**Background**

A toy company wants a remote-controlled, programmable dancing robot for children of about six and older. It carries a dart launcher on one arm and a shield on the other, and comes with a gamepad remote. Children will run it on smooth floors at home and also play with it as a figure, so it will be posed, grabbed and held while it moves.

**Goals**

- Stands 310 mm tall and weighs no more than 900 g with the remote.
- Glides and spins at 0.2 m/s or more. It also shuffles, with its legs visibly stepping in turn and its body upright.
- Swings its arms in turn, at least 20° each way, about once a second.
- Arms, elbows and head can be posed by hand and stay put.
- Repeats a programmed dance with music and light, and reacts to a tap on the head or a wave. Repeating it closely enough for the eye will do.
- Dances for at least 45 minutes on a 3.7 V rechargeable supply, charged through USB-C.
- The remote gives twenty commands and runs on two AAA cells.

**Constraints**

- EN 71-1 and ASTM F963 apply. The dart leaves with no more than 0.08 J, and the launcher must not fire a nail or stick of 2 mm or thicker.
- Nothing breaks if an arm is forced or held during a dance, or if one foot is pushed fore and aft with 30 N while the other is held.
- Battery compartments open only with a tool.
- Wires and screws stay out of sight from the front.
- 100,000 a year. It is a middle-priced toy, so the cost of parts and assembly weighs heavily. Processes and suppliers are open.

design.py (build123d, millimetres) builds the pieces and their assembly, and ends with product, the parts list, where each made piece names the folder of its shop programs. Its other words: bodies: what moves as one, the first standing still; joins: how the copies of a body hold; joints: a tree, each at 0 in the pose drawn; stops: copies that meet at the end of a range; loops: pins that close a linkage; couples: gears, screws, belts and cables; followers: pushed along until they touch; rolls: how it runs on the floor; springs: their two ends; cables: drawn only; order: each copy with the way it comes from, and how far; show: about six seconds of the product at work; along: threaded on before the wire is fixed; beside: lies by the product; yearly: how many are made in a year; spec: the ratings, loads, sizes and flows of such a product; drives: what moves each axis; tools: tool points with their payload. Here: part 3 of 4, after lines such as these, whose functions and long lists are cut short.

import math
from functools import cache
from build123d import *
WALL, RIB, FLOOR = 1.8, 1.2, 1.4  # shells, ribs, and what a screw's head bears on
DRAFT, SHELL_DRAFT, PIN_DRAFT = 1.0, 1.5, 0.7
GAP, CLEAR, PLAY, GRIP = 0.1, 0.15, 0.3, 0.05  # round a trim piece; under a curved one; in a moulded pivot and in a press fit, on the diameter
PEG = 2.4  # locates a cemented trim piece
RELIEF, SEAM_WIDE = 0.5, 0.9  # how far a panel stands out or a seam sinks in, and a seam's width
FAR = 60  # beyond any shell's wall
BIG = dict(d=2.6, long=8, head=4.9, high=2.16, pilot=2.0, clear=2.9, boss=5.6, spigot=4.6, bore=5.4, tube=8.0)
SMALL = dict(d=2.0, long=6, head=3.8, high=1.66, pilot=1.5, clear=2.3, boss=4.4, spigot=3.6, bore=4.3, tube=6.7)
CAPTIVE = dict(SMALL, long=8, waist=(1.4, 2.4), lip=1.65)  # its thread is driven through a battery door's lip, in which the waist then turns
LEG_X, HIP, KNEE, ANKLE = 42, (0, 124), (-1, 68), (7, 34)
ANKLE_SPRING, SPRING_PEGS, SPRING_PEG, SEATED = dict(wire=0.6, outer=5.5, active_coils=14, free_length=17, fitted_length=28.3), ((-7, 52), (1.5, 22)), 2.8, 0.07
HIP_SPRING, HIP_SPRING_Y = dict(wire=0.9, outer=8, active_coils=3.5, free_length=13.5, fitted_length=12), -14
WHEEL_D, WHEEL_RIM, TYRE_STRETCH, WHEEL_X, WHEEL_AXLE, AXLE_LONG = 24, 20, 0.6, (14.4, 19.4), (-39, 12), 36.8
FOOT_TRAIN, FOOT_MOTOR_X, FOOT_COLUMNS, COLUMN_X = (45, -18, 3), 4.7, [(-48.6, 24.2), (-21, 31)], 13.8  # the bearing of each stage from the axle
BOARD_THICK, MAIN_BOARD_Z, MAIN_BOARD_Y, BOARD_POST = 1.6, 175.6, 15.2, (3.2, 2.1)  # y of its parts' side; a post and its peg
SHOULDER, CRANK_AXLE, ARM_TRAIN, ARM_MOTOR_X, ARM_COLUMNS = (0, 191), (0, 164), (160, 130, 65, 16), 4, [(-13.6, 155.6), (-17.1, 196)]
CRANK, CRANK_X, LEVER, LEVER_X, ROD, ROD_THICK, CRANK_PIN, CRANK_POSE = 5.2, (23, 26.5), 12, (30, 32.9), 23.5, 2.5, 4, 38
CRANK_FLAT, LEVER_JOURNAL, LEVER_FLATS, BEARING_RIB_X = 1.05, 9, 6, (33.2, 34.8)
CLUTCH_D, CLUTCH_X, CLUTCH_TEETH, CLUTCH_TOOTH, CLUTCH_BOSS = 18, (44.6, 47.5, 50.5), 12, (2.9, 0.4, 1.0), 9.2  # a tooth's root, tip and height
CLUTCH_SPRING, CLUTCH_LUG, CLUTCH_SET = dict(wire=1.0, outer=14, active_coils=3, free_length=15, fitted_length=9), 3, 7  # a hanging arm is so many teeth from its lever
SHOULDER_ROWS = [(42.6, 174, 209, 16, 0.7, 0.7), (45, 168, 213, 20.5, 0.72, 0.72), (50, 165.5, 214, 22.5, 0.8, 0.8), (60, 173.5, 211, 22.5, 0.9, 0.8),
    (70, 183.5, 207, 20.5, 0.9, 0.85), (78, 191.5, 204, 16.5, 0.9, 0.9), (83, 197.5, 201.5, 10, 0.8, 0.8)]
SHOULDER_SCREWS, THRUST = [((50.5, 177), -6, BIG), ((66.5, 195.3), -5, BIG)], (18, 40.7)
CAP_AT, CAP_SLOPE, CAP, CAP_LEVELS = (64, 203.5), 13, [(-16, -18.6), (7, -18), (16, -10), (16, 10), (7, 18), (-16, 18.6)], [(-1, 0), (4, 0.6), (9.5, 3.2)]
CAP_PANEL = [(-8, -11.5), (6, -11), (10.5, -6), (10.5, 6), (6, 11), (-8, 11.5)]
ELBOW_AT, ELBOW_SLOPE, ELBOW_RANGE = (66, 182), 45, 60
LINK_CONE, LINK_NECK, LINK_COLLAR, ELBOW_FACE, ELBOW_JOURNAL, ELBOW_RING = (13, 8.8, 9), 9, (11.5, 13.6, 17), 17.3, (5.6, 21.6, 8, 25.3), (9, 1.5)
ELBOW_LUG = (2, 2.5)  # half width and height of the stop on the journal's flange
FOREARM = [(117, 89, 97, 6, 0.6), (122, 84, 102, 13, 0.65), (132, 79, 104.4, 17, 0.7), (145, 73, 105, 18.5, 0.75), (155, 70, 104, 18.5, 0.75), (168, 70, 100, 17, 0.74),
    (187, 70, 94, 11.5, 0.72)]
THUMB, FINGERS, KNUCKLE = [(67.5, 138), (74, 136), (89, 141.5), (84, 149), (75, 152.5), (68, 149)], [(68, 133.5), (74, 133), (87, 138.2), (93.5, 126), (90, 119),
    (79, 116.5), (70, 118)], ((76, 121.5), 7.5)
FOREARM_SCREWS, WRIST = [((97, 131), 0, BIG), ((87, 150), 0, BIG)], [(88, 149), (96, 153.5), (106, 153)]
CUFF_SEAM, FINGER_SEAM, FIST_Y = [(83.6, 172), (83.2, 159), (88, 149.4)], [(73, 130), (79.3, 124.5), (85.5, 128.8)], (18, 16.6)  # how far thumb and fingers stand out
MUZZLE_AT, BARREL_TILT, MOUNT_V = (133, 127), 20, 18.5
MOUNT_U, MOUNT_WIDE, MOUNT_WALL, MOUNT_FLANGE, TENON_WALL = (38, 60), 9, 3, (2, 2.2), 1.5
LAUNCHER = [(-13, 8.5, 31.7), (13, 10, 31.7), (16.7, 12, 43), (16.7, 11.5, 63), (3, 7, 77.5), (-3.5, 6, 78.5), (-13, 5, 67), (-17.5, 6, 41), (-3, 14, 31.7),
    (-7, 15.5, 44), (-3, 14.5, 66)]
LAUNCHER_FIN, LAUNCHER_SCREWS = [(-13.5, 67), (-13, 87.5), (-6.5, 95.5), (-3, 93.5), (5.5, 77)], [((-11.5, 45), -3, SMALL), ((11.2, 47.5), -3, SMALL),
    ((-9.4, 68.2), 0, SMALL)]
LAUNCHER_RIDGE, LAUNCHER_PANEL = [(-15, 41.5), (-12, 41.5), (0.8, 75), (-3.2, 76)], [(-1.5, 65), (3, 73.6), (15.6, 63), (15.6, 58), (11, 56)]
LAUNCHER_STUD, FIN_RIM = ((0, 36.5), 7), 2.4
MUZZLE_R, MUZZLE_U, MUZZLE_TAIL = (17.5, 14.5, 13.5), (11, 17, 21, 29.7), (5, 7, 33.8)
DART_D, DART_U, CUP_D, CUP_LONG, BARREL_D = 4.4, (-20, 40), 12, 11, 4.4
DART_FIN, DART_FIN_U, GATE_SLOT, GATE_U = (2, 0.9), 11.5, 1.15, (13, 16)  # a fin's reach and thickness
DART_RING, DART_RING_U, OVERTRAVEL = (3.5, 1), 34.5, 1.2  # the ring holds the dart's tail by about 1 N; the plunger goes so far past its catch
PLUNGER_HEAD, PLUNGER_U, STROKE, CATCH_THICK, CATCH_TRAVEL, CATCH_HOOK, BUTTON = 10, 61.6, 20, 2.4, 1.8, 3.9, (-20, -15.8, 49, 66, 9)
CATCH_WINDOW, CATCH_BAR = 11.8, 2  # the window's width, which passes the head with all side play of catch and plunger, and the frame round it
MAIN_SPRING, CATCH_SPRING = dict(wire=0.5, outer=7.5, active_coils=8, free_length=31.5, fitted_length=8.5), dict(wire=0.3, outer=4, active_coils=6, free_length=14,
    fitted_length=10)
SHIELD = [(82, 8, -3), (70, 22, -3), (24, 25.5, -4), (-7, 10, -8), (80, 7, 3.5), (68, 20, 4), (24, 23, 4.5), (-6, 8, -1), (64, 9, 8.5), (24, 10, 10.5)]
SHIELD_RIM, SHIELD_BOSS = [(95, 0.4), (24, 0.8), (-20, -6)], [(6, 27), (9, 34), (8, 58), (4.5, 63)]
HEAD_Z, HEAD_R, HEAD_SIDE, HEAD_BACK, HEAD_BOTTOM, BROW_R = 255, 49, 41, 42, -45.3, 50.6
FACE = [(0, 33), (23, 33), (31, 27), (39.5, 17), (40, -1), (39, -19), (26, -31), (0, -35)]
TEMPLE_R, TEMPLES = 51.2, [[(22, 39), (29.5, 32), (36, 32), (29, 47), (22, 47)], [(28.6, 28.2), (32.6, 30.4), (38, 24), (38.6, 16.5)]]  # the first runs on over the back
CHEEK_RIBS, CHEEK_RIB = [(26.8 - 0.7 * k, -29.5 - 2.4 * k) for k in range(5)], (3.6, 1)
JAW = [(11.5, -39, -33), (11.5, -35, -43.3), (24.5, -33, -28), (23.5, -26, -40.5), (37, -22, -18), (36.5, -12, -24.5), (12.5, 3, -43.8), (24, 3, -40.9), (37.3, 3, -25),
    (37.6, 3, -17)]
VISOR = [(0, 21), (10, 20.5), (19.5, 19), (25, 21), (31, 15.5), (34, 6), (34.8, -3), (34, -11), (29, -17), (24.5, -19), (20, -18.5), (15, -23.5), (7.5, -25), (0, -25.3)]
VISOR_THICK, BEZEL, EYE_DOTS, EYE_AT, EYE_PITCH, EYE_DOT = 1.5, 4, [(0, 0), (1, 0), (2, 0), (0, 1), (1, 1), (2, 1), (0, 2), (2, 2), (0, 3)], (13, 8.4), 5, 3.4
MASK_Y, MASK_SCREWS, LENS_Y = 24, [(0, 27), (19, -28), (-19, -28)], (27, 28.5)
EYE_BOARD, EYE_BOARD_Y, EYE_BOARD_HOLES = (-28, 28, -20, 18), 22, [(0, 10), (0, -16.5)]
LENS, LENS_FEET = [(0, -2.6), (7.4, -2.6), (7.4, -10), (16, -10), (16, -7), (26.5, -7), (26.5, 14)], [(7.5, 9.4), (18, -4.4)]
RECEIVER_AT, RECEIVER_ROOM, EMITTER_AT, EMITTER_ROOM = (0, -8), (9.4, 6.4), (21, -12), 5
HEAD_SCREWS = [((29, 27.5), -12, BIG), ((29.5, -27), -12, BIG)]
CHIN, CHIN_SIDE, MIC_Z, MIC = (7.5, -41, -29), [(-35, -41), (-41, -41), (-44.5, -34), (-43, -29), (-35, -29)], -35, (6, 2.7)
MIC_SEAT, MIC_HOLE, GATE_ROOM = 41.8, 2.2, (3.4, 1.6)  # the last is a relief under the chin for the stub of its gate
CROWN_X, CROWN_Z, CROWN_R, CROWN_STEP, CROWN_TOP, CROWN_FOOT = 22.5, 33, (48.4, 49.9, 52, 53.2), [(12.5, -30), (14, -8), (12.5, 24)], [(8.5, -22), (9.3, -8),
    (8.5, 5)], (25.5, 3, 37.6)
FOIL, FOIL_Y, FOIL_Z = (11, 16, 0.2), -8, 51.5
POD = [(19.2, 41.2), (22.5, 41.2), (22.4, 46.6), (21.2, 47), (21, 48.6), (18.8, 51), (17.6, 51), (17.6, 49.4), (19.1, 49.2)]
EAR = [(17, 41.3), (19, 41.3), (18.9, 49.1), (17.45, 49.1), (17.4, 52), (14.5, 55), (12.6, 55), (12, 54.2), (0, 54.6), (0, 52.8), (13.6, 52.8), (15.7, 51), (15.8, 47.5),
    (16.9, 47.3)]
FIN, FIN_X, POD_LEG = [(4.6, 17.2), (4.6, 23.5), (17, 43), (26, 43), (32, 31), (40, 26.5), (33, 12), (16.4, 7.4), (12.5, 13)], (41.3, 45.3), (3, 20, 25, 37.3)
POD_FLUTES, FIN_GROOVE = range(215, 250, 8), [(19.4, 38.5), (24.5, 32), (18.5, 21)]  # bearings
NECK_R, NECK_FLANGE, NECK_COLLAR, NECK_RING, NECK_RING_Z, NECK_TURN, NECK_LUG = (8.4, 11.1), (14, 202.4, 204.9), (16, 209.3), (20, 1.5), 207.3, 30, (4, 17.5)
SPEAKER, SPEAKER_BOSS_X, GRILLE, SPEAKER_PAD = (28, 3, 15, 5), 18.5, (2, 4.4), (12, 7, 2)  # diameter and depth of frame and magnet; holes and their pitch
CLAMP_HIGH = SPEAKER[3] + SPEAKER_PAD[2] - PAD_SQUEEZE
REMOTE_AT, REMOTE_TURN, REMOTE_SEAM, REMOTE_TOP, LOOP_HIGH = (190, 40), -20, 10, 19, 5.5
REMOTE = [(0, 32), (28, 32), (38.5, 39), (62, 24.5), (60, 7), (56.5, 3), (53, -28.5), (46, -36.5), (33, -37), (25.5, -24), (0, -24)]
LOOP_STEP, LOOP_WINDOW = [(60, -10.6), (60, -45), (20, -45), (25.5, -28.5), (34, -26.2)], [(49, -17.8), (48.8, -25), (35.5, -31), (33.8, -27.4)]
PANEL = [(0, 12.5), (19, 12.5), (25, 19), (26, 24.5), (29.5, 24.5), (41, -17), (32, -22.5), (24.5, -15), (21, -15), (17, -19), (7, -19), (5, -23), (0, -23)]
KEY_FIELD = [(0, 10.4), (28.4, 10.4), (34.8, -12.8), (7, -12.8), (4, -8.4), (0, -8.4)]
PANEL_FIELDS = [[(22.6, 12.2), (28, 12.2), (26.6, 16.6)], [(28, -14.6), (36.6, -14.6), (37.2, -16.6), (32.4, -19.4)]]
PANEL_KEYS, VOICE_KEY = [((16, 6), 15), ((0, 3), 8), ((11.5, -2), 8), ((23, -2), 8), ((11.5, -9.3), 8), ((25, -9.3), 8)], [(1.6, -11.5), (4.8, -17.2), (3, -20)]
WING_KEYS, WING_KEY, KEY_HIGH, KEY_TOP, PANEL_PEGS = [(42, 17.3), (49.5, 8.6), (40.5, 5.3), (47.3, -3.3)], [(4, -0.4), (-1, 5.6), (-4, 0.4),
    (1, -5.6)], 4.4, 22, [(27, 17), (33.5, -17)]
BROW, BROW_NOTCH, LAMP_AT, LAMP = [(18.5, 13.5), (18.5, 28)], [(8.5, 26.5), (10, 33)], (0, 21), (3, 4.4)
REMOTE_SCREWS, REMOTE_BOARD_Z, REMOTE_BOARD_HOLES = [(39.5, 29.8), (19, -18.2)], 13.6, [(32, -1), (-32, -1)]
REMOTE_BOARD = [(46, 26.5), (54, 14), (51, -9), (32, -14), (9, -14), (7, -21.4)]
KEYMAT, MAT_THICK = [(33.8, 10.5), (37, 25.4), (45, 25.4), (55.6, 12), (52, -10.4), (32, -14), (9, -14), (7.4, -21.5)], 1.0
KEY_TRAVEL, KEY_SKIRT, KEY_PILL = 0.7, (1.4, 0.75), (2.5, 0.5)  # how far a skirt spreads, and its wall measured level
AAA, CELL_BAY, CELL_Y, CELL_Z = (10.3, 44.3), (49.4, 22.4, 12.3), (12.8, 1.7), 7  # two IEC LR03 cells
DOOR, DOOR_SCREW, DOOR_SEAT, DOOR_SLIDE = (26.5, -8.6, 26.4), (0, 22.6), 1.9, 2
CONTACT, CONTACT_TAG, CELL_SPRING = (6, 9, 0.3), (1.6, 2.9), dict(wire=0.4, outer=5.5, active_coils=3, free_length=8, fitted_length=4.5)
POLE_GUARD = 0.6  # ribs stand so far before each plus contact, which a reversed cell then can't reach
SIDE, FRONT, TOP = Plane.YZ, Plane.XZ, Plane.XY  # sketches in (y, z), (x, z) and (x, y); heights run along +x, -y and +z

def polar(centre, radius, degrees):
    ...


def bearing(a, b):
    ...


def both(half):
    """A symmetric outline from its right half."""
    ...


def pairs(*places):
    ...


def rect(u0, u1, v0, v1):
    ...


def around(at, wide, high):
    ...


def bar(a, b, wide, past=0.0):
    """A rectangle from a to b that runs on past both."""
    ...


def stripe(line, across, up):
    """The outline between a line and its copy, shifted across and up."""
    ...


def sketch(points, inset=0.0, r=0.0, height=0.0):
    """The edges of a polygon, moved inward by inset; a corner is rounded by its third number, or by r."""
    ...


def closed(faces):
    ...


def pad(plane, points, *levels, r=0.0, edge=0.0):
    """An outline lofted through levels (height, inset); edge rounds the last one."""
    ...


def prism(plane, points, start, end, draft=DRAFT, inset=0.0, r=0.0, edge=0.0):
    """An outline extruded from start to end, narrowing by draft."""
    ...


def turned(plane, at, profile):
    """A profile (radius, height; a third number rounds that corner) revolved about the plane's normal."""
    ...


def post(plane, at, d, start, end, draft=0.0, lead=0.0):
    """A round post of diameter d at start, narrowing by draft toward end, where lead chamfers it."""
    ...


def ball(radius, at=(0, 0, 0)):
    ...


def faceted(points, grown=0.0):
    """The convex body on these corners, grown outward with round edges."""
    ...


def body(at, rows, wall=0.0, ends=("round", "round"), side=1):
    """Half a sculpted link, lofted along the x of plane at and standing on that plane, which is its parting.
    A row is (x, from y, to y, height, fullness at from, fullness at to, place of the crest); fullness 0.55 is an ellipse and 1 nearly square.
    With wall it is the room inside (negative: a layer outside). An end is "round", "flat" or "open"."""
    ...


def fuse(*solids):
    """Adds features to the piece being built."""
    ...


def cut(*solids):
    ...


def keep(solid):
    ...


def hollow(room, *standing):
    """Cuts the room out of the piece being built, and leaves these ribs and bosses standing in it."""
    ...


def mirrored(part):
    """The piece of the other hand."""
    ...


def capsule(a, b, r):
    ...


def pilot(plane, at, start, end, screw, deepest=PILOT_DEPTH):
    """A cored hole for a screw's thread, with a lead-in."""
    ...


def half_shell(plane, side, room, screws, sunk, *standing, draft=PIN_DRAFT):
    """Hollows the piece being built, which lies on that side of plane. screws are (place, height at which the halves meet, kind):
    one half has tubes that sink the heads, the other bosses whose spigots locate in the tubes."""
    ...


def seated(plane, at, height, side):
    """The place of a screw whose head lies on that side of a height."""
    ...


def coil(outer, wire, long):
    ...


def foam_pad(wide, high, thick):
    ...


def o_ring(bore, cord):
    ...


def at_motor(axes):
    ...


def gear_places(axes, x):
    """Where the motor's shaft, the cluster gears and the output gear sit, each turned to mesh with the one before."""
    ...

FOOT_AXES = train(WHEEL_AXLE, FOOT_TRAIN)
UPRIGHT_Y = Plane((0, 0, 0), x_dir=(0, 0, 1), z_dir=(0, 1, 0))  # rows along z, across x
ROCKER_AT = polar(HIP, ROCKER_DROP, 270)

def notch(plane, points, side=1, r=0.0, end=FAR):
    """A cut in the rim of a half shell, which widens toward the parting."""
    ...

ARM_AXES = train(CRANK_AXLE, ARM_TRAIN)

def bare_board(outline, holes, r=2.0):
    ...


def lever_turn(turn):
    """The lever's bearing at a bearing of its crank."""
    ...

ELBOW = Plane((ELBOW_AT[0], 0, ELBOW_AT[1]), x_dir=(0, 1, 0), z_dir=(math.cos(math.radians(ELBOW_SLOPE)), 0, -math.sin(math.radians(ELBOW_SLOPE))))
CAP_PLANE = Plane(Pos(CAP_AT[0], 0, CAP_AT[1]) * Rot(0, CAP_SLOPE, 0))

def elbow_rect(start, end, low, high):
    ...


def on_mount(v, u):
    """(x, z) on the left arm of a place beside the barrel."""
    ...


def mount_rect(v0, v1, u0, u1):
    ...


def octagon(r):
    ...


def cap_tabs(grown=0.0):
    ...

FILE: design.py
@cache
def shoulder_half(side):
    z, spring_end = SHOULDER[1], CLUTCH_X[2] + CLUTCH_SPRING["fitted_length"]
    above = lambda inset: prism(FRONT, elbow_rect(-FAR, 0, -FAR, FAR), 0, side * 30, DRAFT, inset)
    with BuildPart() as p:
        fuse(body(FRONT, SHOULDER_ROWS, side=side) & above(0),
            turned(SIDE, SHOULDER, [(0, THRUST[1] - 0.3), (THRUST[0] / 2, THRUST[1] + 0.2), (THRUST[0] / 2, 43.6), (0, 43.6)]) & prism(FRONT, rect(30, 50, 170, 210), 0,
            side * 30, 0))
        abutment = prism(FRONT, rect(spring_end + 0.06, spring_end + 1.5, z - 6.6, z + 9), 0, side * FAR, -PIN_DRAFT)
        guides = [prism(FRONT, rect(CLUTCH_X[1] + 0.4, spring_end + 0.5, z + s * (CLUTCH_LUG / 2 + 0.2), z + s * (CLUTCH_LUG / 2 + 0.2 + RIB)),
            side * (CLUTCH_D / 2 + PLAY), side * FAR, -PIN_DRAFT) for s in (1, -1)]
        half_shell(FRONT, side, body(FRONT, SHOULDER_ROWS, WALL, side=side) & above(WALL), [(at, -y, s) for at, y, s in SHOULDER_SCREWS], side < 0, abutment, *guides,
            draft=DRAFT)
        cut(prism(CAP_PLANE, CAP, CAP_LEVELS[0][0] - GAP / 2, 20, 0, -GAP, 6), *cap_tabs(GAP), prism(ELBOW, octagon(LINK_NECK), -3, 1, 0, -GAP),
            post(SIDE, SHOULDER, LEVER_JOURNAL + 0.1, 38, 46))
    return p.part


def make_left_shoulder_front():
    return shoulder_half(1)


def make_left_shoulder_back():
    return shoulder_half(-1)


def make_right_shoulder_front():
    return mirrored(shoulder_half(1))


def make_right_shoulder_back():
    return mirrored(shoulder_half(-1))


def make_shoulder_cap():
    with BuildPart() as p:  # stands in a window between the shoulder's halves, which trap its two tabs
        fuse(pad(TOP, CAP, *CAP_LEVELS, r=6, edge=2), prism(TOP, CAP_PANEL, CAP_LEVELS[-1][0] - 0.3, CAP_LEVELS[-1][0] + RELIEF, 40, 0, 3))
        cut(pad(TOP, CAP, *((h - 1.6, inset + 1.6) for h, inset in CAP_LEVELS), r=6))
        fuse(*(CAP_PLANE.location.inverse() * tab for tab in cap_tabs()))
    return p.part


@cache
def upper_arm_blank():
    (wide, waist, cone_end), (collar, collar_start, collar_end), (journal, journal_end, flange, end) = LINK_CONE, LINK_COLLAR, ELBOW_JOURNAL
    groove, ring = ELBOW_RING[0] / 2, (ELBOW_FACE + journal_end) / 2
    with BuildPart() as p:  # along the elbow's axis: flange and keyed neck in the shoulder, the cone that shows, and the journal with its friction ring's groove
        fuse(turned(TOP, (0, 0), [(0, -4.3), (LINK_NECK + 1.8, -4), (LINK_NECK + 1.8, -2.25), (0, -2)]), prism(TOP, octagon(LINK_NECK), -3, 1, 0))
        fuse(pad(TOP, octagon(wide + 1), (0.05, 5.7), (0.35, 0), (1.8, 0), (cone_end, (wide - waist) * 0.92), (collar_start + 0.5, (wide - waist) * 0.92 + 0.3)))
        fuse(turned(TOP, (0, 0), [(0, collar_start - 1), (collar - 0.8, collar_start), (collar, collar_start + 0.8), (collar, collar_end - 0.2),
            (journal, collar_end + 0.1), (journal, ring - 1.05), (groove, ring - 1), (groove, ring + 1), (journal, ring + 1.05), (journal, journal_end + 0.2),
            (flange, journal_end + 0.3), (flange, end), (0, end + 0.4)]))
        fuse(*(prism(Plane((0, 0, 0), x_dir=(0, 1, 0), z_dir=(1, 0, 0)), rect(-flange - ELBOW_LUG[1], -flange + 1, journal_end + 0.4, end - 0.1), 0, s * ELBOW_LUG[0])
            for s in (1, -1)))
    return p.part


def upper_arm_core(reach=5.0):
    return turned(TOP, (0, 0), [(0, -reach - 1), (7.1, -reach - 1), (7.1, -5), (6.85, 12), (3, 15.4), (2.9, ELBOW_JOURNAL[3] - 1.4), (0, ELBOW_JOURNAL[3] - 1.4)])


def make_upper_arm():
    with BuildPart() as p:
        add(upper_arm_blank())
        cut(upper_arm_core())
    return p.part


def make_elbow_ring():
    return o_ring(*ELBOW_RING)


@cache
def forearm_half(side):
    journal, journal_end, flange, end = ELBOW_JOURNAL
    below = lambda inset: prism(FRONT, elbow_rect(ELBOW_FACE, 2 * FAR, -FAR, FAR), 0, side * 30, DRAFT, inset) & prism(FRONT, mount_rect(MOUNT_V, 2 * FAR, -FAR, 2 * FAR),
        0, side * 30, DRAFT, inset)
    block = lambda outline, deep, inset: pad(FRONT, outline, (0, inset), (side * (deep - 3 - inset / 2), inset + 0.35),
        (side * (deep - inset), inset + 2.4 - inset / 3), r=3)
    with BuildPart() as p:
        fuse(body(UPRIGHT_Y, FOREARM, 0, ("round", "flat"), -side) & below(0), block(THUMB, FIST_Y[0], 0), block(FINGERS, FIST_Y[1], 0),
            post(FRONT, *KNUCKLE, side * 14, side * 17.2, DRAFT, 0.7))
        room = (body(UPRIGHT_Y, FOREARM, WALL, ("round", "flat"), -side) & below(WALL)).fuse(block(THUMB, FIST_Y[0], WALL), block(FINGERS, FIST_Y[1], WALL))
        bearing_wall = prism(FRONT, elbow_rect(ELBOW_FACE, journal_end - 0.1, -8.6, 8.6), 0, side * FAR, -PIN_DRAFT)
        turn, lug, tip = math.radians(ELBOW_RANGE), ELBOW_LUG[0], flange + ELBOW_LUG[1]
        across, deep = (tip - 1, lug) if side > 0 else (tip * math.cos(turn) - lug * math.sin(turn), tip * math.sin(turn) + lug * math.cos(turn))
        stop = prism(FRONT, elbow_rect(ELBOW_FACE + 1, end + 0.6, -across - 1.2, -across + 1.2), side * deep, side * FAR, -PIN_DRAFT)
        buttress = [prism(FRONT, elbow_rect(end - 1, end + 0.4, -across - 6, -across), deep + 0.2, FAR, -PIN_DRAFT)] if side > 0 else []
        mount = prism(FRONT, mount_rect(MOUNT_V - 1, MOUNT_V + MOUNT_WALL - 0.05, MOUNT_U[0] - 8, MOUNT_U[1] + 6), 0, side * FAR, -0.52)
        half_shell(FRONT, side, room, FOREARM_SCREWS, side < 0, bearing_wall, stop, mount, *buttress)
        cut(post(ELBOW, (0, 0), 2 * journal + PLAY, ELBOW_FACE - 1, journal_end + 0.5),
            notch(FRONT, mount_rect(MOUNT_V - 1, MOUNT_V + MOUNT_WALL + 0.6, MOUNT_U[0] - GAP, MOUNT_U[1] + GAP), side, end=MOUNT_WIDE / 2 + GAP))
        seams = [prism(FRONT, outline, 0, side * 30, -DRAFT) for outline in (stripe(WRIST, 0, SEAM_WIDE), stripe(CUFF_SEAM, SEAM_WIDE, 0))]
        cut(*(seam.cut(body(UPRIGHT_Y, FOREARM, 0.45, ("round", "flat"), -side)) for seam in seams),
            prism(FRONT, stripe(FINGER_SEAM, 0, 1.3 * SEAM_WIDE), side * (FIST_Y[1] - RELIEF), side * 30, -DRAFT))
    return p.part


def make_left_forearm_front():
    return forearm_half(1)


def make_left_forearm_back():
    return forearm_half(-1)


def make_right_forearm_front():
    return mirrored(forearm_half(1))


def make_right_forearm_back():
    return mirrored(forearm_half(-1))


# ---------------------------------------------------------------- launcher and shield, in (v, y, u)

TENON_NECK = MOUNT_WALL + 0.2
CATCH_U = (PLUNGER_U - CATCH_THICK - 0.02, PLUNGER_U - 0.02)
CATCH_MID, CATCH_END = sum(CATCH_U) / 2, 7.2
CHANNEL, DART_COLLAR = PLUNGER_HEAD / 2 + 0.25, DART_U[0] + CUP_LONG
CATCH_BACK = -CHANNEL - CATCH_TRAVEL - CATCH_BAR


def launcher_half(side):
    corners = [(v, s * y, u) for v, y, u in LAUNCHER for s in (1, -1)]
    half = lambda grown: prism(FRONT, [(v, u) for v, _, u in LAUNCHER[:-3]], 0, side * 30, DRAFT, 0.03 - grown, grown / 3)
    stop, rear = PLUNGER_U - STROKE, PLUNGER_U + 3.5 + MAIN_SPRING["fitted_length"]
    flange, middle, (lip, thick) = MOUNT_V + TENON_NECK, sum(MOUNT_U) / 2, MOUNT_FLANGE
    with BuildPart() as p:
        fuse(faceted(corners, WALL) & half(WALL), pad(FRONT, LAUNCHER_FIN, (0, 0), (side * 1.6, 0.05), (side * 3, 1.2), r=1.5))
        fuse(prism(FRONT, rect(MOUNT_V - 1, flange + 1, *MOUNT_U), 0, side * MOUNT_WIDE / 2),
            prism(FRONT, rect(flange, flange + thick, MOUNT_U[0] - lip, MOUNT_U[1] + lip), 0, side * (MOUNT_WIDE / 2 + lip), PIN_DRAFT))
        cut(*(notch(FRONT, rect(MOUNT_V + 0.1, flange, *span), side, end=MOUNT_WIDE / 2 - TENON_WALL)
            for span in ((MOUNT_U[0] + TENON_WALL, middle - RIB / 2), (middle + RIB / 2, MOUNT_U[1] - TENON_WALL))))
        cut(prism(FRONT, LAUNCHER_FIN, side * (3 - RELIEF), side * 4, -DRAFT, FIN_RIM, 1.5).cut(faceted(corners, WALL)))
        fuse(post(FRONT, *LAUNCHER_STUD, side * 15, side * 18.2, DRAFT, 0.6),
            *(prism(FRONT, outline, side * 4, side * 30, 2, 0, 1) & faceted(corners, WALL + rise) for outline, rise in ((LAUNCHER_RIDGE, 1), (LAUNCHER_PANEL, 0.8))))
        rib = lambda v0, v1, u0, u1, start=0: prism(FRONT, rect(v0, v1, u0, u1), side * start, side * FAR, -PIN_DRAFT)
        rails = [rib(s * (CHANNEL + 0.15), s * (CHANNEL + 0.15 + RIB), u0, u1) for s in (1, -1)
            for u0, u1 in ((stop - 1, CATCH_U[0] - 0.3), (CATCH_U[1] + 0.3, rear + 1))]
        keels = [rib(-RIB / 2, RIB / 2, u0, u1, CHANNEL) for u0, u1 in ((stop - 1, CATCH_U[0] - 0.3), (CATCH_U[1] + 0.3, rear + 1))]
        ring_back = DART_RING_U + DART_RING[1] / 2 + 0.2  # walls across the barrel: the dart ring's seat, the plunger's guide and stop, the spring's guide and seat
        walls = [rib(-4.6, 4.6, MUZZLE_TAIL[2] + 0.15, ring_back + 1.1), rib(-6.7, 6.7, stop - 2, stop), rib(-6.7, 6.7, rear - 3, rear - 1.8),
            rib(-6.7, 6.7, rear + 0.04, rear + 1.5)]
        half_shell(FRONT, side, faceted(corners) & half(0), [(at, -y, s) for at, y, s in LAUNCHER_SCREWS], side < 0, *rails, *keels, *walls,
            rib(CATCH_BACK - RIB, CATCH_BACK - 0.03, CATCH_U[0] - 1, CATCH_U[1] + 1, 3.3))
        wall = MOUNT_V - WALL
        cut(post(TOP, (0, 0), DART_RING[0] + 2 * DART_RING[1] + 0.8, MUZZLE_TAIL[2] - 1, ring_back), post(TOP, (0, 0), MAIN_SPRING["outer"] + 0.6, rear - 4, rear - 1))
        cut(post(TOP, (0, 0), BARREL_D, MUZZLE_TAIL[2], stop + 1), prism(TOP, octagon(MUZZLE_TAIL[0]), MUZZLE_U[3] - 1, MUZZLE_TAIL[2], 0, -GAP),
            post(SIDE, (0, CATCH_MID), CATCH_SPRING["outer"] + PLAY, wall - 2, CATCH_END + CATCH_SPRING["fitted_length"]))
        cut(notch(FRONT, rect(BUTTON[0], BUTTON[1] + CATCH_TRAVEL + 1.5, BUTTON[2] - 0.25, BUTTON[3] + 0.25), side, end=BUTTON[4] / 2 + 0.25))
    return p.part


def make_launcher_front():
    return launcher_half(1)


def make_launcher_back():
    return launcher_half(-1)


@cache
def muzzle_blank():
    (ring, waist, neck), (u1, u2, u3, u4), (key, flange, end) = MUZZLE_R, MUZZLE_U, MUZZLE_TAIL
    with BuildPart() as p:
        fuse(turned(TOP, (0, 0), [(0, -0.5), (ring - 1, 0), (ring, 1), (ring, u1 - 1), (ring - 1, u1), (waist, u1 + 0.15), (waist, u2 - 0.15), (ring - 1, u2),
            (ring, u2 + 1), (ring, u3 - 1), (ring - 1, u3), (neck, u3 + 0.2), (neck, u4 - 0.6), (0, u4 - 0.1)]))
        fuse(prism(TOP, octagon(neck + 1.3), u3 - 0.5, u4 - 0.6, 0), prism(TOP, octagon(key), u4 - 2, end - 1, 0),
            turned(TOP, (0, 0), [(0, end - 2.1), (flange, end - 1.8), (flange, end - 0.3), (0, end)]))
        slants = [prism(FRONT, [(v - 2.4, u1 - 0.3), (v - 0.8, u1 - 0.3), (v + 2.4, u2 + 0.3), (v + 0.8, u2 + 0.3)], 0, s * 20, DRAFT, -0.2) for v in range(-10, 11, 5)
            for s in (1, -1)]
        fuse(Compound(slants) & post(TOP, (0, 0), 2 * ring - 2.4, u1 - 1, u2 + 1))
    return p.part


def three_fins(reach, thick):
    return [p for way in (90, 210, 330) for p in (polar((0, 0), thick / math.sqrt(3), way - 60), *bar((0, 0), polar((0, 0), reach, way), thick)[1:3])]


def muzzle_cores(reach=2.0):
    """The hollows that two slides form. From the front: the rim's groove, the room round the barrel, the bore's mouth and the gate's slots; from behind: the bore."""
    (ring, _, neck), (u1, _, _, u4), r, (near, far) = MUZZLE_R, MUZZLE_U, BARREL_D / 2, GATE_U
    front = turned(TOP, (0, 0), [(0, -reach), (ring - 1.8, -reach), (ring - 1.8, 0), (ring - 1.9, u1 - 2), (neck, u1 - 2), (neck - 0.1, 1.5), (neck - 1.6, 1.5),
        (neck - 1.9, u4 - 2.2), (r + 2.1, u4 - 2.2), (r + 1.8, 0.8), (r + 0.6, 0.8), (r + 0.45, near), (0, near)])
    slots = pad(TOP, three_fins(r - 0.05, GATE_SLOT), (near, -0.25), (near + 0.8, 0), (far, 0))
    return front.fuse(slots), post(TOP, (0, 0), BARREL_D + 0.1, far, MUZZLE_TAIL[2] + reach, -0.52)


def make_muzzle():
    with BuildPart() as p:
        add(muzzle_blank())
        cut(*muzzle_cores())
    return p.part


def make_plunger():
    r, nose, seat = PLUNGER_HEAD / 2, DART_U[1], PLUNGER_U + 3.5
    guide, end = MAIN_SPRING["outer"] / 2 - MAIN_SPRING["wire"] - 0.15, seat + MAIN_SPRING["fitted_length"] - OVERTRAVEL
    with BuildPart() as p:  # the rod that pushes the dart and clears its ring, the head that the catch holds, its cocking ramp, and the spring's cored guide
        fuse(turned(TOP, (0, 0), [(0, nose), (1.1, nose), (1.42, nose + 0.4), (1.63, PLUNGER_U), (r, PLUNGER_U), (r, PLUNGER_U + 1), (3.7, seat), (guide, seat),
            (guide - 0.1, end), (1.7, end), (1.6, seat - 1), (0, seat - 1)]))
    return p.part


def make_catch():
    (low, high), (out, inside, u0, u1, wide), window, frame = CATCH_U, BUTTON, CATCH_WINDOW / 2, CATCH_WINDOW / 2 + CATCH_BAR
    with BuildPart() as p:  # a frame round the plunger, with the button at one end and its spring's guide at the other
        fuse(prism(TOP, rect(CATCH_BACK, CATCH_END, -frame, frame), low, high, 0, 0, 1.5), prism(TOP, rect(inside - 1, -5, -3, 3), low, high, 0),
            prism(TOP, rect(0, MOUNT_V - WALL - CATCH_TRAVEL + 0.5, -1.1, 1.1), low, high, 0))
        fuse(pad(TOP, rect(out, inside + 0.1, -wide / 2, wide / 2), (u0, 0.9), (u0 + 1.2, 0.08), (low, 0), (u1 - 1.2, 0.1), (u1, 0.9), r=1.2))
        # The window's bevel leads the plunger's ramp in
        cut(pad(TOP, rect(-CHANNEL - CATCH_TRAVEL, CATCH_HOOK, -window, window), (low - 0.1, -0.9), (low + 0.9, 0), (high + 1, 0), r=1))
    return p.part


def make_main_spring():
    return coil(MAIN_SPRING["outer"], MAIN_SPRING["wire"], MAIN_SPRING["fitted_length"])


def make_catch_spring():
    return coil(CATCH_SPRING["outer"], CATCH_SPRING["wire"], CATCH_SPRING["fitted_length"])


def make_dart_ring():
    return o_ring(*DART_RING)

def make_dart_stem():
    r, tip, fins, tail, (reach, thick) = DART_D / 2, -CUP_LONG, DART_FIN_U - DART_COLLAR, DART_U[1] - DART_COLLAR, DART_FIN
    with BuildPart() as p:  # heights run from the collar
        fuse(turned(TOP, (0, 0), [(0, tip + 4), (1.5, tip + 4), (1.8, tip + 4.6), (1.85, 0), (3.25, 0), (3.22, 1.4), (r, 1.45), (r, fins - 1), (reach, fins),
            (reach, tail - 0.8), (reach - 0.5, tail), (0, tail)]))
        cut(post(TOP, (0, 0), 2 * DART_D, fins, tail + 1).cut(prism(TOP, three_fins(DART_D + 1, thick), 0, tail + 2, 0)))
    return p.part


def dart_cup_blank():
    tip = -CUP_LONG
    with BuildPart() as p:
        fuse(turned(TOP, (0, 0), [(0, tip + 2.4), (2.6, tip + 1.8), (CUP_D / 2 - 0.8, tip), (CUP_D / 2, tip), (CUP_D / 2, tip + 0.6), (3.4, tip + 3.4),
            (3.25, 0), (0, 0)]))
    return p.part


def make_dart_cup():
    with BuildPart() as p:  # moulded over the stem, to which it bonds
        add(dart_cup_blank())
        cut(make_dart_stem())
    return p.part


def tenon_necks(reach=10.0):
    """The groove round the neck of the shield's tenon, in the two halves that slides form."""
    neck, lip = prism(TOP, rect(*MOUNT_U, -MOUNT_WIDE / 2, MOUNT_WIDE / 2), -10, 10, 0), MOUNT_FLANGE[0] + 1
    return [prism(FRONT, rect(MOUNT_U[0] - lip, MOUNT_U[1] + lip, -TENON_NECK, 0.05), 0, -s * reach, 0).cut(neck) for s in (1, -1)]


@cache
def shield_blank():
    corners = [(u, s * y, h) for u, y, h in SHIELD for s in (1, -1)]
    with BuildPart() as p:  # in (u, y, height over the forearm)
        fuse(faceted(corners, WALL), prism(TOP, [(u, y) for y, u in both(SHIELD_BOSS)], 8, 20, 8, 0, 2) & faceted(corners, WALL + 1))
        fuse(*(prism(TOP, [(u, s * y) for u, y in ((26, 17), (60, 15), (63, 21), (30, 24.5))], 3, 20, 3, 0, 1) & faceted(corners, WALL + 0.9) for s in (1, -1)))
        cut(faceted(corners).fuse(prism(TOP, [(u, y) for u, y, h in SHIELD[:4]] + [(u, -y) for u, y, h in SHIELD[3::-1]], -20, -7, 0, 2)))
        keep(prism(FRONT, [*SHIELD_RIM, (-20, 30), (95, 30)], -FAR, FAR, 0))
        tenon, (lip, thick) = rect(*MOUNT_U, -MOUNT_WIDE / 2, MOUNT_WIDE / 2), MOUNT_FLANGE
        stalk = prism(TOP, tenon, -TENON_NECK - thick, 20, -PIN_DRAFT, -lip).cut(prism(TOP, tenon, -TENON_NECK - thick - 0.1, 20, PIN_DRAFT, TENON_WALL, 1))
        fuse(stalk & faceted([(u, y, h - 10 * (h < 0)) for u, y, h in corners], WALL / 2))
    return p.part


def make_shield():
    with BuildPart() as p:
        add(shield_blank())
        cut(*tenon_necks())
    return p.part


# ---------------------------------------------------------------- head

HEAD_IN = HEAD_R - WALL
VISOR_R = HEAD_IN - GAP
MASK_R = VISOR_R - VISOR_THICK
EYES = pairs(*((EYE_AT[0] + i * EYE_PITCH, EYE_AT[1] - j * EYE_PITCH) for i, j in EYE_DOTS))


def on_ball(at, radius):
    """How far in front of the head's centre a ball is at (x, z)."""
    return math.sqrt(radius**2 - at[0] ** 2 - at[1] ** 2)


def skull(side, wall):
    """Half the head's ball, flattened at the ears, under the chin and at the back."""
    return ball(HEAD_R - wall) & prism(FRONT, rect(-HEAD_SIDE, HEAD_SIDE, HEAD_BOTTOM, FAR), 0, FAR if side > 0 else wall - HEAD_BACK, DRAFT, wall)


def head_screws():
    return [((s * x, z), -y, kind) for (x, z), y, kind in HEAD_SCREWS for s in (1, -1)]


def head_half(side, room, *standing):
    """What both shells have: the neck with its friction ring's groove, the temples' raised panels, and the windows for crown and ears."""
    (bore, neck), (flange, low, high), ring, groove = NECK_R, NECK_FLANGE, NECK_RING_Z, NECK_RING[0] / 2
    profile = [(0, low - 0.5), (flange, low + 0.2), (flange, high - 0.2), (neck, high), (neck, ring - 1.05), (groove, ring - 1), (groove, ring + 1), (neck, ring + 1.05),
        (neck, HEAD_Z + HEAD_BOTTOM + 1), (0, HEAD_Z + HEAD_BOTTOM + 1)]
    fuse(turned(TOP, (0, 0), [(r, z - HEAD_Z) for r, z in profile]) & prism(FRONT, rect(-20, 20, -FAR, 0), 0, side * 20, 0))
    fuse(*(ball(TEMPLE_R) & prism(FRONT, [(s * x, z) for x, z in panel], 0, side * FAR, DRAFT, 0, 1) for panel in TEMPLES[:1 + (side > 0)] for s in (1, -1)))
    keepers = [prism(FRONT, rect(s * (CROWN_X + 1), s * (CROWN_X + 1 + WALL), CROWN_FOOT[2], FAR), side * (CROWN_FOOT[1] + GAP), side * FAR, -PIN_DRAFT) for s in (1, -1)]
    half_shell(FRONT, side, room, head_screws(), side < 0, *keepers, *standing)
    legs = [notch(FRONT, rect(s * 37, s * 43, t * (POD_LEG[1] - 0.4), t * (POD[1][0] + GAP)), side, end=POD_LEG[0] + GAP) for s in (1, -1) for t in (1, -1)]
    cut(post(TOP, (0, 0), 2 * bore, -FAR, HEAD_BOTTOM + 4), prism(FRONT, rect(-CROWN_X - 0.55, CROWN_X + 0.55, CROWN_Z - 0.45, FAR), 0, side * FAR, PIN_DRAFT), *legs)


def visor_window():
    """The window's wall, which runs toward the head's centre, and the bevel round it."""
    outline = both(VISOR)
    rim = [edge @ 0 for edge in sketch(outline)]
    ridge = [edge @ 0 for edge in sketch(outline, -BEZEL)]
    lift = lambda points, r: [Vector(p.X, -on_ball((p.X, p.Y), r), p.Y) for p in points]
    rings = [[p * 0.85 for p in lift(rim, HEAD_IN + 1)], lift(rim, HEAD_IN + 1), lift(ridge, BROW_R + 0.5), [Vector(p.X * 1.03, -FAR, p.Y * 1.03) for p in ridge]]
    triangle = lambda *corners: Face(Wire.make_polygon(corners))
    faces = [triangle(Vector(0, -20, 0), a, b) for a, b in zip(rings[0], rings[0][1:] + rings[0][:1])] + [triangle(*rings[-1])]
    for low, high in zip(rings, rings[1:]):
        faces += [f for k in range(len(low)) for f in (triangle(low[k - 1], low[k], high[k]), triangle(low[k - 1], high[k], high[k - 1]))]
    return closed(faces).clean()


def make_head_front():
    jaw, half = pairs(*JAW), prism(FRONT, rect(-FAR, FAR, -FAR, FAR), 0, FAR, 0)
    chin = rect(-CHIN[0], CHIN[0], *CHIN[1:])
    with BuildPart() as p:
        fuse(skull(1, 0), ball(BROW_R) & prism(FRONT, both(FACE), 15, FAR, 2, 0, 3), faceted(jaw, WALL) & half)
        room = skull(1, WALL).fuse((faceted(jaw) & half).cut(prism(FRONT, both(VISOR), 20, FAR, 0, -2)))
        bosses = [post(FRONT, at, SMALL["boss"], MASK_Y + 1.5, FAR, -DRAFT) for at in MASK_SCREWS]
        head_half(1, room, *bosses, prism(FRONT, chin, -CHIN_SIDE[0][0] - 1.6, FAR, -DRAFT, -WALL))
        fuse(prism(FRONT, rect(-NECK_LUG[0], NECK_LUG[0], NECK_FLANGE[1] + 0.25 - HEAD_Z, NECK_FLANGE[1] + 1.7 - HEAD_Z), NECK_FLANGE[0] - 1, NECK_LUG[1], 0))
        cut(visor_window())
        cut(prism(FRONT, chin, -CHIN_SIDE[0][0], FAR, -DRAFT, -GAP, 1.5), post(FRONT, (0, MIC_Z), MIC[0] + 2.6, 32, 40),
            prism(FRONT, around((0, CHIN[1]), *GATE_ROOM), -CHIN_SIDE[0][0], FAR, -DRAFT),
            *(pilot(FRONT, at, MASK_Y + 1.5, on_ball(at, HEAD_IN) - 1, SMALL) for at in MASK_SCREWS))
        cut(*(prism(FRONT, around(at, *CHEEK_RIB), 18, FAR, -DRAFT).cut(faceted(jaw, WALL - RELIEF), ball(HEAD_R - 0.3)) for at in pairs(*CHEEK_RIBS)))
    return p.part


def make_head_back():
    inside, (d, deep, *_) = HEAD_BACK - WALL, SPEAKER
    with BuildPart() as p:
        fuse(skull(-1, 0))
        seat = post(FRONT, (0, 0), d + 2.8, deep - 0.4 - inside, -FAR).cut(post(FRONT, (0, 0), d + 0.2, 0, -FAR))
        head_half(-1, skull(-1, WALL), seat, *(post(FRONT, (s * SPEAKER_BOSS_X, 0), SMALL["boss"], CLAMP_HIGH - inside, -FAR, -DRAFT) for s in (1, -1)))
        grille = [(GRILLE[1] * (i + j / 2), GRILLE[1] * j * math.sqrt(0.75)) for i in range(-2, 3) for j in range(-2, 3) if abs(i + j) < 3]
        cut(*(post(FRONT, at, GRILLE[0], -30, -FAR) for at in grille),
            *(pilot(FRONT, (s * SPEAKER_BOSS_X, 0), CLAMP_HIGH - inside, -inside - 0.3, SMALL) for s in (1, -1)))
    return p.part


def make_visor():
    with BuildPart() as p:  # three forks locate it on the bosses of the eye mask's screws
        fuse(ball(VISOR_R))
        cut(ball(MASK_R + GAP / 2))
        keep(prism(FRONT, both(VISOR), 15, FAR, PIN_DRAFT,
            -1.4).fuse(*(prism(FRONT, bar(at, (at[0] * 0.6, at[1] * 0.6), 8.4), 15, FAR, PIN_DRAFT) for at in MASK_SCREWS)))
        cut(*(post(FRONT, at, SMALL["boss"] + 0.2, MASK_Y + 1.5, FAR, -DRAFT) for at in MASK_SCREWS))
    return p.part


def make_eye_mask():
    outline = [(0, 21), (26, 21), (34, 7), (34, -11), (14, -25), (0, -25)]
    tubes = lambda wall, start: [prism(FRONT, around(RECEIVER_AT, *RECEIVER_ROOM), start, FAR, -DRAFT, -wall, 0.8),
        *(post(FRONT, at, EMITTER_ROOM + 2 * wall, start, FAR, -DRAFT) for at in pairs(EMITTER_AT))]
    with BuildPart() as p:  # presses the visor against the shell; the eyes' dots shine through its holes
        fuse(ball(MASK_R) & prism(FRONT, both(outline), MASK_Y, FAR, DRAFT, -0.9, 4))
        fuse(*(prism(FRONT, capsule(at, (at[0] * 0.75, at[1] * 0.75), 3.3), MASK_Y, MASK_Y + 1.5) for at in MASK_SCREWS))
        hollow(ball(MASK_R - 1.5) & prism(FRONT, both(outline), MASK_Y - 1, FAR, DRAFT, 0.6, 4),
            *(turned(FRONT, at, [(0, MASK_Y - 1), (2, MASK_Y - 1), (2.05, LENS_Y[1]), (2.45, LENS_Y[1]), (2.8, FAR), (0, FAR)]) for at in EYE_BOARD_HOLES))
        fuse(*(post(FRONT, at, 3.9, EYE_BOARD_Y, MASK_Y + 1) for at in EYE_BOARD_HOLES), *(tube & ball(MASK_R - 0.5) for tube in tubes(RIB, EYE_BOARD_Y + 0.05)))
        cut(*(post(FRONT, at, EYE_DOT + 0.3, 30, FAR, PIN_DRAFT) for at in EYES), *(post(FRONT, at, SMALL["clear"], 20, 27) for at in MASK_SCREWS),
            *(pilot(FRONT, at, EYE_BOARD_Y, 40, SMALL) for at in EYE_BOARD_HOLES), *tubes(0, EYE_BOARD_Y - 1))
    return p.part


def make_eye_lens():
    with BuildPart() as p:  # a light pipe for each dot; its feet stand on the eye board
        fuse(prism(FRONT, both(LENS), *LENS_Y, DRAFT, 0, 1.2))
        fuse(*(post(FRONT, at, EYE_DOT, LENS_Y[0] + 1, FAR, PIN_DRAFT) & ball(MASK_R - 0.1) for at in EYES))
        fuse(*(post(FRONT, at, 2.6, LENS_Y[0] + 0.5, EYE_BOARD_Y + 0.05, DRAFT) for at in pairs(*LENS_FEET)))
        cut(post(FRONT, EYE_BOARD_HOLES[0], 4.3, 20, 35))
    return p.part


def make_eye_board():
    return bare_board(rect(*EYE_BOARD), EYE_BOARD_HOLES)


def make_chin():
    floor = -CHIN_SIDE[0][0]
    with BuildPart() as p:  # cemented into the jaw; the microphone is glued in close behind its hole
        fuse(prism(FRONT, rect(-CHIN[0], CHIN[0], *CHIN[1:]), floor, 46, DRAFT, 0, 1.5) & prism(SIDE, [(y, z + (z < -40) * -0.3 + (z > -30) * 0.3) for y, z in CHIN_SIDE],
            -10, 10, 0))
        fuse(post(FRONT, (0, MIC_Z), MIC[0] + 2.4, floor + 1, floor - 2.6, lead=0.3))
        cut(turned(FRONT, (0, MIC_Z), [(0, 30), (MIC[0] / 2 + 0.17, 30), (MIC[0] / 2 + 0.04, MIC_SEAT), (2.3, MIC_SEAT), (MIC_HOLE / 2, MIC_SEAT + 0.5),
            (MIC_HOLE / 2, 50), (0, 50)]))
        cut(*(prism(FRONT, rect(s * 4.6, s * 6.3, CHIN[1] + 1.4, CHIN[2] - 1.4), floor - 1, floor + 4.6) for s in (1, -1)))
        cut(prism(SIDE, [(-43.2, -32), (-46, -32.4), (-46, -31), (-43.2, -31.2)], -10, 10, 0))
    return p.part


def make_microphone():
    with BuildPart() as p:
        fuse(post(TOP, (0, 0), MIC[0], 0, MIC[1], lead=0.3))
    return p.part


def make_crown():
    rim, pocket, outer, step = CROWN_R
    centre, (foot_x, foot_y, sole) = (0, -1, 0), CROWN_FOOT
    with BuildPart() as p:  # rests in the window between the head's shells, whose wall lies over its two feet
        fuse(ball(outer, centre) & prism(TOP, rect(-CROWN_X, CROWN_X, -FAR, FAR), CROWN_Z + GAP, FAR, PIN_DRAFT),
            ball(step, centre) & prism(TOP, both(CROWN_STEP), 38, FAR, 3, 0, 2))
        fuse(ball(80, (0, -3, 310 - HEAD_Z - 80)) & prism(TOP, both(CROWN_TOP), 44, FAR, 8, -1, 3))
        cut(ball(rim - 1.6, centre).fuse(ball(pocket, centre) & prism(TOP, rect(1.6 - CROWN_X, CROWN_X - 1.6, -34.5, 32.5), 20, FAR, DRAFT),
            prism(TOP, around((0, FOIL_Y), FOIL[0] + 2, FOIL[1] + 4), 40, FOIL_Z, 3, -0.5, 1)))
        cut(prism(TOP, both([(14, -39.5), (12.5, -33), (0, -33.8)]), 34.6, FAR, -3).cut(ball(outer - 0.8, centre)))  # the scoop over the brow
        under = lambda x: math.sqrt(HEAD_IN**2 - x**2 - foot_y**2) - GAP
        fuse(*(prism(FRONT, [(s * x, z) for x,
            z in ((CROWN_X - 1.7, 43), (CROWN_X - 1.6, sole), (foot_x, sole), (foot_x, under(foot_x)), (CROWN_X + 0.1, under(CROWN_X + 0.1)), (CROWN_X - 0.05, 43))],
            -foot_y, foot_y, 0) for s in (1, -1)))
    return p.part


def make_touch_foil():
    with BuildPart() as p:
        with BuildSketch():
            RectangleRounded(*FOIL[:2], 1.5)
        extrude(amount=FOIL[2])
    return p.part


@cache
def make_left_ear_pod():
    half, low, high, inside = POD_LEG
    edge, wall = POD[1][0], HEAD_SIDE - WALL - GAP
    with BuildPart() as p:  # stands on the head's flat; the shells close on its two legs
        fuse(turned(SIDE, (0, 0), [POD[0], (low, POD[0][1]), (low + 0.05, inside), (high, inside), (high, wall), (edge + 0.02, wall), *POD[2:]]))
        cut(*(prism(SIDE, rect(s * half, s * 30, -30, 30), inside - 1, POD[0][1], DRAFT) for s in (1, -1)))
        cut(prism(SIDE, FIN, 30, FIN_X[1] + GAP, PIN_DRAFT, -0.35))
        cut(*(prism(SIDE, bar(polar((0, 0), edge - 0.7, way), polar((0, 0), edge + 2, way), 1.3), POD[0][1] - 1, FAR, -DRAFT) for way in POD_FLUTES))
    return p.part


def make_right_ear_pod():
    return mirrored(make_left_ear_pod())


@cache
def make_left_ear():
    with BuildPart() as p:  # the cap shows in the pod's window, and the fin leaves by the notch in its skirt
        fuse(turned(SIDE, (0, 0), EAR), pad(SIDE, FIN, (FIN_X[0], 0), (FIN_X[1] - 1.2, 0.05), (FIN_X[1], 1)))
        cut(prism(SIDE, stripe(FIN_GROOVE, 1.3 * SEAM_WIDE, 0), FIN_X[1] - RELIEF, FIN_X[1] + 1, -DRAFT))
    return p.part


def make_right_ear():
    return mirrored(make_left_ear())


def make_neck_ring():
    return o_ring(*NECK_RING)


def make_speaker():
    d, deep, magnet, high = SPEAKER
    with BuildPart() as p:
        fuse(turned(TOP, (0, 0), [(0, 1), (d / 2 - 3, 0.6), (d / 2 - 2, 0), (d / 2, 0), (d / 2, deep), (magnet / 2, deep), (magnet / 2, high), (0, high)]))
    return p.part


def make_speaker_pad():
    return foam_pad(*SPEAKER_PAD)


def make_speaker_clamp():
    with BuildPart() as p:
        with BuildSketch():
            SlotCenterToCenter(2 * SPEAKER_BOSS_X, 7)
            with GridLocations(2 * SPEAKER_BOSS_X, 1, 2, 1):
                Circle(SMALL["clear"] / 2, mode=Mode.SUBTRACT)
        extrude(amount=WALL)
    return p.part


# ---------------------------------------------------------------- remote

SEAM = TOP.offset(REMOTE_SEAM)
MAT_Z, DOOR_THICK = REMOTE_BOARD_Z + BOARD_THICK, WALL
BAY_AT = (0, sum(CELL_Y) / 2)
CONTACTS = [(s * (CELL_BAY[0] - CONTACT[2]) / 2, y) for y in CELL_Y for s in (1, -1)]
KEYS = [around((x, at[1]), wide, KEY_HIGH) for at, wide in PANEL_KEYS for x in {at[0], -at[0]}] + [both(VOICE_KEY)]
WINGS = [[(s * (x + u), y + v) for u, v in WING_KEY] for x, y in WING_KEYS for s in (1, -1)]
KEY_MIDDLES = [(sum(p[0] for p in key) / len(key), sum(p[1] for p in key) / len(key)) for key in KEYS + WINGS]


def remote_body(side, wall):
    """The top (side 1) or bottom of the remote with its two grip loops, or with wall the room in it."""
    high = (REMOTE_TOP - REMOTE_SEAM if side > 0 else REMOTE_SEAM) - wall
    solid = pad(SEAM, both(REMOTE), (0, wall), (side * (high - 2.5 + wall / 2), wall + 0.15), (side * high, 2 + wall / 2), r=1.5)
    hands = lambda outline: ([(s * x, y) for x, y in outline] for s in (1, -1))
    steps = [prism(SEAM, outline, side * (LOOP_HIGH - wall), side * 12, -DRAFT, -wall) for outline in hands(LOOP_STEP)]
    return solid.cut(*steps).cut(*(prism(SEAM, outline, -side * 0.1, side * 12, -DRAFT, -0.75 * wall, 1) for outline in hands(LOOP_WINDOW)))


def remote_screws():
    return [(at, 0, BIG) for at in pairs(*REMOTE_SCREWS)]


def make_remote_top():
    with BuildPart() as p:
        fuse(remote_body(1, 0))
        half_shell(SEAM, 1, remote_body(1, WALL), remote_screws(), False)
        cut(prism(TOP, both(BROW), REMOTE_TOP - 0.4, 25, -DRAFT, 0, 1), prism(TOP, both(BROW_NOTCH), REMOTE_TOP - 0.7, 25, -DRAFT),
            prism(TOP, around(LAMP_AT, *LAMP), 15, 25, -DRAFT, 0, 0.6))
        cut(*(prism(TOP, key, MAT_Z, 25, 0, -0.3, 0.8) for key in KEYS + WINGS), *(post(TOP, at, PEG + 0.45, MAT_Z, 25) for at in pairs(*PANEL_PEGS)))
    return p.part


def make_remote_bottom():
    bay, (half, front, rear) = around(BAY_AT, *CELL_BAY[:2]), DOOR
    recess, cup = rect(-half, half, front, rear + DOOR_SLIDE), lambda r: capsule(DOOR_SCREW, polar(DOOR_SCREW, DOOR_SLIDE, 90), r)
    with BuildPart() as p:
        fuse(remote_body(-1, 0))
        tubs = [prism(TOP, bay, REMOTE_BOARD_Z, -1, -DRAFT, -1.3, 0.5), prism(TOP, recess, DOOR_THICK + 1.5, -1, -DRAFT, -1.5),
            prism(TOP, cup(5), DOOR_SEAT + 2 * RIB + GAP, -1, -DRAFT)]
        half_shell(SEAM, -1, remote_body(-1, WALL), remote_screws(), True)
        fuse(*(tub & prism(TOP, around((0, 0), 90, 90), 0.5, 20, 0) for tub in tubs),
            prism(TOP, capsule(DOOR_SCREW, polar(DOOR_SCREW, 2, 270), SMALL["boss"] / 2), REMOTE_SEAM + 1.8, 1, -DRAFT),
            *(post(TOP, at, SMALL["boss"], REMOTE_BOARD_Z, 1, -DRAFT) for at in REMOTE_BOARD_HOLES))
        cut(prism(TOP, bay, CELL_BAY[2], -1, -PIN_DRAFT), prism(TOP, recess, DOOR_THICK, -1, -DRAFT, 0, 1.5), prism(TOP, cup(3.7), DOOR_SEAT + RIB, -1, -DRAFT))
        cut(prism(TOP, rect(-5, 5, front - 3, front + 0.01), WALL - GAP, 5, 0), prism(TOP, rect(-5, 5, front, front + 3.2), 1, 5, 0))  # for the door's tab
        cut(*(prism(TOP, around((x - math.copysign(0.25, x), y), 0.8, CONTACT_TAG[0] + 0.2), 10, 15, 0) for x, y in CONTACTS))
        guards = [around((x, y + s * (CONTACT[0] / 2 + 0.1 + RIB / 2)), CONTACT[2] + 2 * POLE_GUARD, RIB) for x, y in (CONTACTS[0], CONTACTS[3]) for s in (1, -1)]
        fuse(*(prism(TOP, guard, CELL_BAY[2] + 0.5, DOOR_THICK + 1, 0.55, -0.05) for guard in guards))
        cut(pilot(TOP, DOOR_SCREW, DOOR_SEAT + RIB, DOOR_SEAT + CAPTIVE["long"] + 0.8, CAPTIVE), *(pilot(TOP, at, REMOTE_BOARD_Z, 6, SMALL) for at in REMOTE_BOARD_HOLES))
    return p.part


def make_remote_door():
    half, front, rear = DOOR
    with BuildPart() as p:  # slides forward until its tab lies over the shell's floor
        fuse(prism(TOP, rect(-half, half, front, rear), DOOR_THICK, 0, DRAFT, GAP, 1.5), post(TOP, DOOR_SCREW, 7, 1, DOOR_SEAT + RIB, DRAFT))
        fuse(prism(TOP, rect(-4.5, 4.5, front - DOOR_SLIDE + 0.2, front + 1.1), WALL, WALL + RIB))
        cut(post(TOP, DOOR_SCREW, SMALL["bore"], DOOR_SEAT, -1, -DRAFT), post(TOP, DOOR_SCREW, CAPTIVE["lip"], 0, 5))
    return p.part


def make_remote_panel():
    with BuildPart() as p:
        fuse(pad(TOP, both(PANEL), (REMOTE_TOP, 0), (REMOTE_TOP + 0.9, 0.02), (REMOTE_TOP + 1.7, 0.8), r=1),
            *(post(TOP, at, PEG, REMOTE_TOP + 0.5, REMOTE_TOP - 2.6, lead=0.3) for at in pairs(*PANEL_PEGS)))
        fields = [both(KEY_FIELD), *([(s * x, y) for x, y in field] for field in PANEL_FIELDS for s in (1, -1))]
        cut(*(prism(TOP, field, REMOTE_TOP + 1.3, REMOTE_TOP + 2, -30, 0.2, 0.6) for field in fields))
        cut(*(prism(TOP, key, MAT_Z, 25, 0, -0.3, 0.8) for key in KEYS))
    return p.part


def make_key_pill():
    with BuildPart() as p:
        fuse(post(TOP, (0, 0), KEY_PILL[0], 0, KEY_PILL[1]))
    return p.part


def make_keymat():
    shoulder, (spread, wall) = REMOTE_TOP - WALL, KEY_SKIRT
    foot, ceiling = MAT_Z + MAT_THICK - 0.1, shoulder - 0.4
    with BuildPart() as p:  # each key stands on a thin skirt; the carbon pill on its post bridges the board's comb
        fuse(prism(TOP, both(KEYMAT), MAT_Z, MAT_Z + MAT_THICK, DRAFT, 0, 1.5),
            *(pad(TOP, key, (foot, -spread), (shoulder, shoulder - foot - spread), r=0.8) for key in KEYS + WINGS))
        fuse(*(prism(TOP, key, ceiling, KEY_TOP - (key in WINGS) * 1.4, 2, 0, 0.8) for key in KEYS + WINGS))
        cut(*(pad(TOP, key, (MAT_Z - 0.1, wall - spread - 0.25), (foot - 0.2, wall - spread - 0.2), (ceiling, wall - spread + ceiling - foot), r=0.8)
            for key in KEYS + WINGS))
        fuse(*(post(TOP, at, KEY_PILL[0] + 1.3, ceiling + 0.2, MAT_Z + KEY_TRAVEL + 0.2, DRAFT) for at in KEY_MIDDLES))
        cut(*(post(TOP, at, KEY_PILL[0] + 0.1, MAT_Z, MAT_Z + KEY_TRAVEL + KEY_PILL[1]) for at in KEY_MIDDLES), *(post(TOP, at, 4.4, MAT_Z - 1, 20) for at in REMOTE_BOARD_HOLES))
    return p.part


def make_remote_board():
    with BuildPart() as p:
        add(bare_board(both(REMOTE_BOARD), REMOTE_BOARD_HOLES, 1))
        cut(*(post(TOP, at, CONTACT_TAG[0] + 0.2, -1, 3) for at in CONTACTS))
    return p.part


def contact_outline():
    (wide, high, _), (tag, long) = CONTACT, CONTACT_TAG
    return both([(wide / 2, -high, 1), (wide / 2, 0, 0.5), (tag / 2, 0, 0.2), (tag / 2, long, 0.4)])


def make_cell_contact():
    with BuildPart() as p:
        fuse(prism(TOP, contact_outline(), 0, CONTACT[2], 0))
    return p.part


def make_cell_spring():
    return coil(CELL_SPRING["outer"], CELL_SPRING["wire"], CELL_SPRING["fitted_length"])


def make_cell():
    r, long = AAA[0] / 2, AAA[1]
    with BuildPart() as p:
        fuse(turned(TOP, (0, 0), [(0, 0), (r - 0.4, 0), (r, 0.5), (r, long - 1.7), (r - 0.4, long - 1.2), (1.85, long - 1.2), (1.85, long), (0, long)]))
    return p.part


# ---------------------------------------------------------------- places

HANDS = (("left", 1), ("right", -1))
LEGS = [Pos(s * LEG_X, 0, 0) for _, s in HANDS]
OUTWARD = [Rot(0, 0, 0), Rot(180, 0, 0)]
CRANK_TURNS = [CRANK_POSE, CRANK_POSE + 180]  # the arms swing in opposite phase
ARMS = [Pos(0, *SHOULDER) * Rot(lever_turn(turn) - CLUTCH_SET * 360 / CLUTCH_TEETH, 0, 0) * Pos(0, 0, -SHOULDER[1]) for turn in CRANK_TURNS]
ACROSS = [Rot(0, 0, 0), Rot(0, 0, 180)]  # takes a symmetric piece from the left arm to the right
HEAD = Pos(0, 0, HEAD_Z)
LAUNCHER_AT = ARMS[1] * Pos(-MUZZLE_AT[0], 0, MUZZLE_AT[1]) * Rot(0, BARREL_TILT, 0)
SHIELD_AT = ARMS[0] * Pos(on_mount(MOUNT_V, 0)[0], 0, on_mount(MOUNT_V, 0)[1]) * Rot(0, 90 - BARREL_TILT, 0) * Rot(0, 0, 180)
PAD = Pos(REMOTE_AT) * Rot(0, 0, REMOTE_TURN)
GEARBOXES = [*((leg, FOOT_AXES, FOOT_MOTOR_X, FOOT_COLUMNS) for leg in LEGS), (Pos(0, 0, 0), ARM_AXES, ARM_MOTOR_X, ARM_COLUMNS)]


def on(plane, at, height):
    return plane.location * Pos(*at, height)


def facing_back(at, y):
    return Location(Plane((at[0], y, at[1]), x_dir=(-1, 0, 0), z_dir=(0, 1, 0)))


def lever_pin(turn):
    return polar(SHOULDER, LEVER, lever_turn(turn))


CASES = [frame * on(SIDE, (0, 0), x) for frame, _, x, _ in GEARBOXES]
MOTORS = [case * at_motor(axes) for case, (_, axes, _, _) in zip(CASES, GEARBOXES)]
TRAINS = [[frame * place for place in gear_places(axes, x)] for frame, axes, x, _ in GEARBOXES]
WHEELS = [leg * seated(SIDE, WHEEL_AXLE, s * WHEEL_X[0], s) for leg in LEGS for s in (1, -1)]
SPRING_WAY = bearing(*SPRING_PEGS)
SPRING_END = polar(SPRING_PEGS[0], (math.dist(*SPRING_PEGS) - ANKLE_SPRING["fitted_length"]) / 2, SPRING_WAY)
ANKLE_SPRINGS = [leg * Pos(0, *SPRING_END) * Rot(SPRING_WAY - 90, 0, 0) for leg in LEGS]
HIP_SPRING_AT = on(SIDE, (HIP_SPRING_Y, ROCKER_AT[1]), -HIP_SPRING["fitted_length"] / 2)
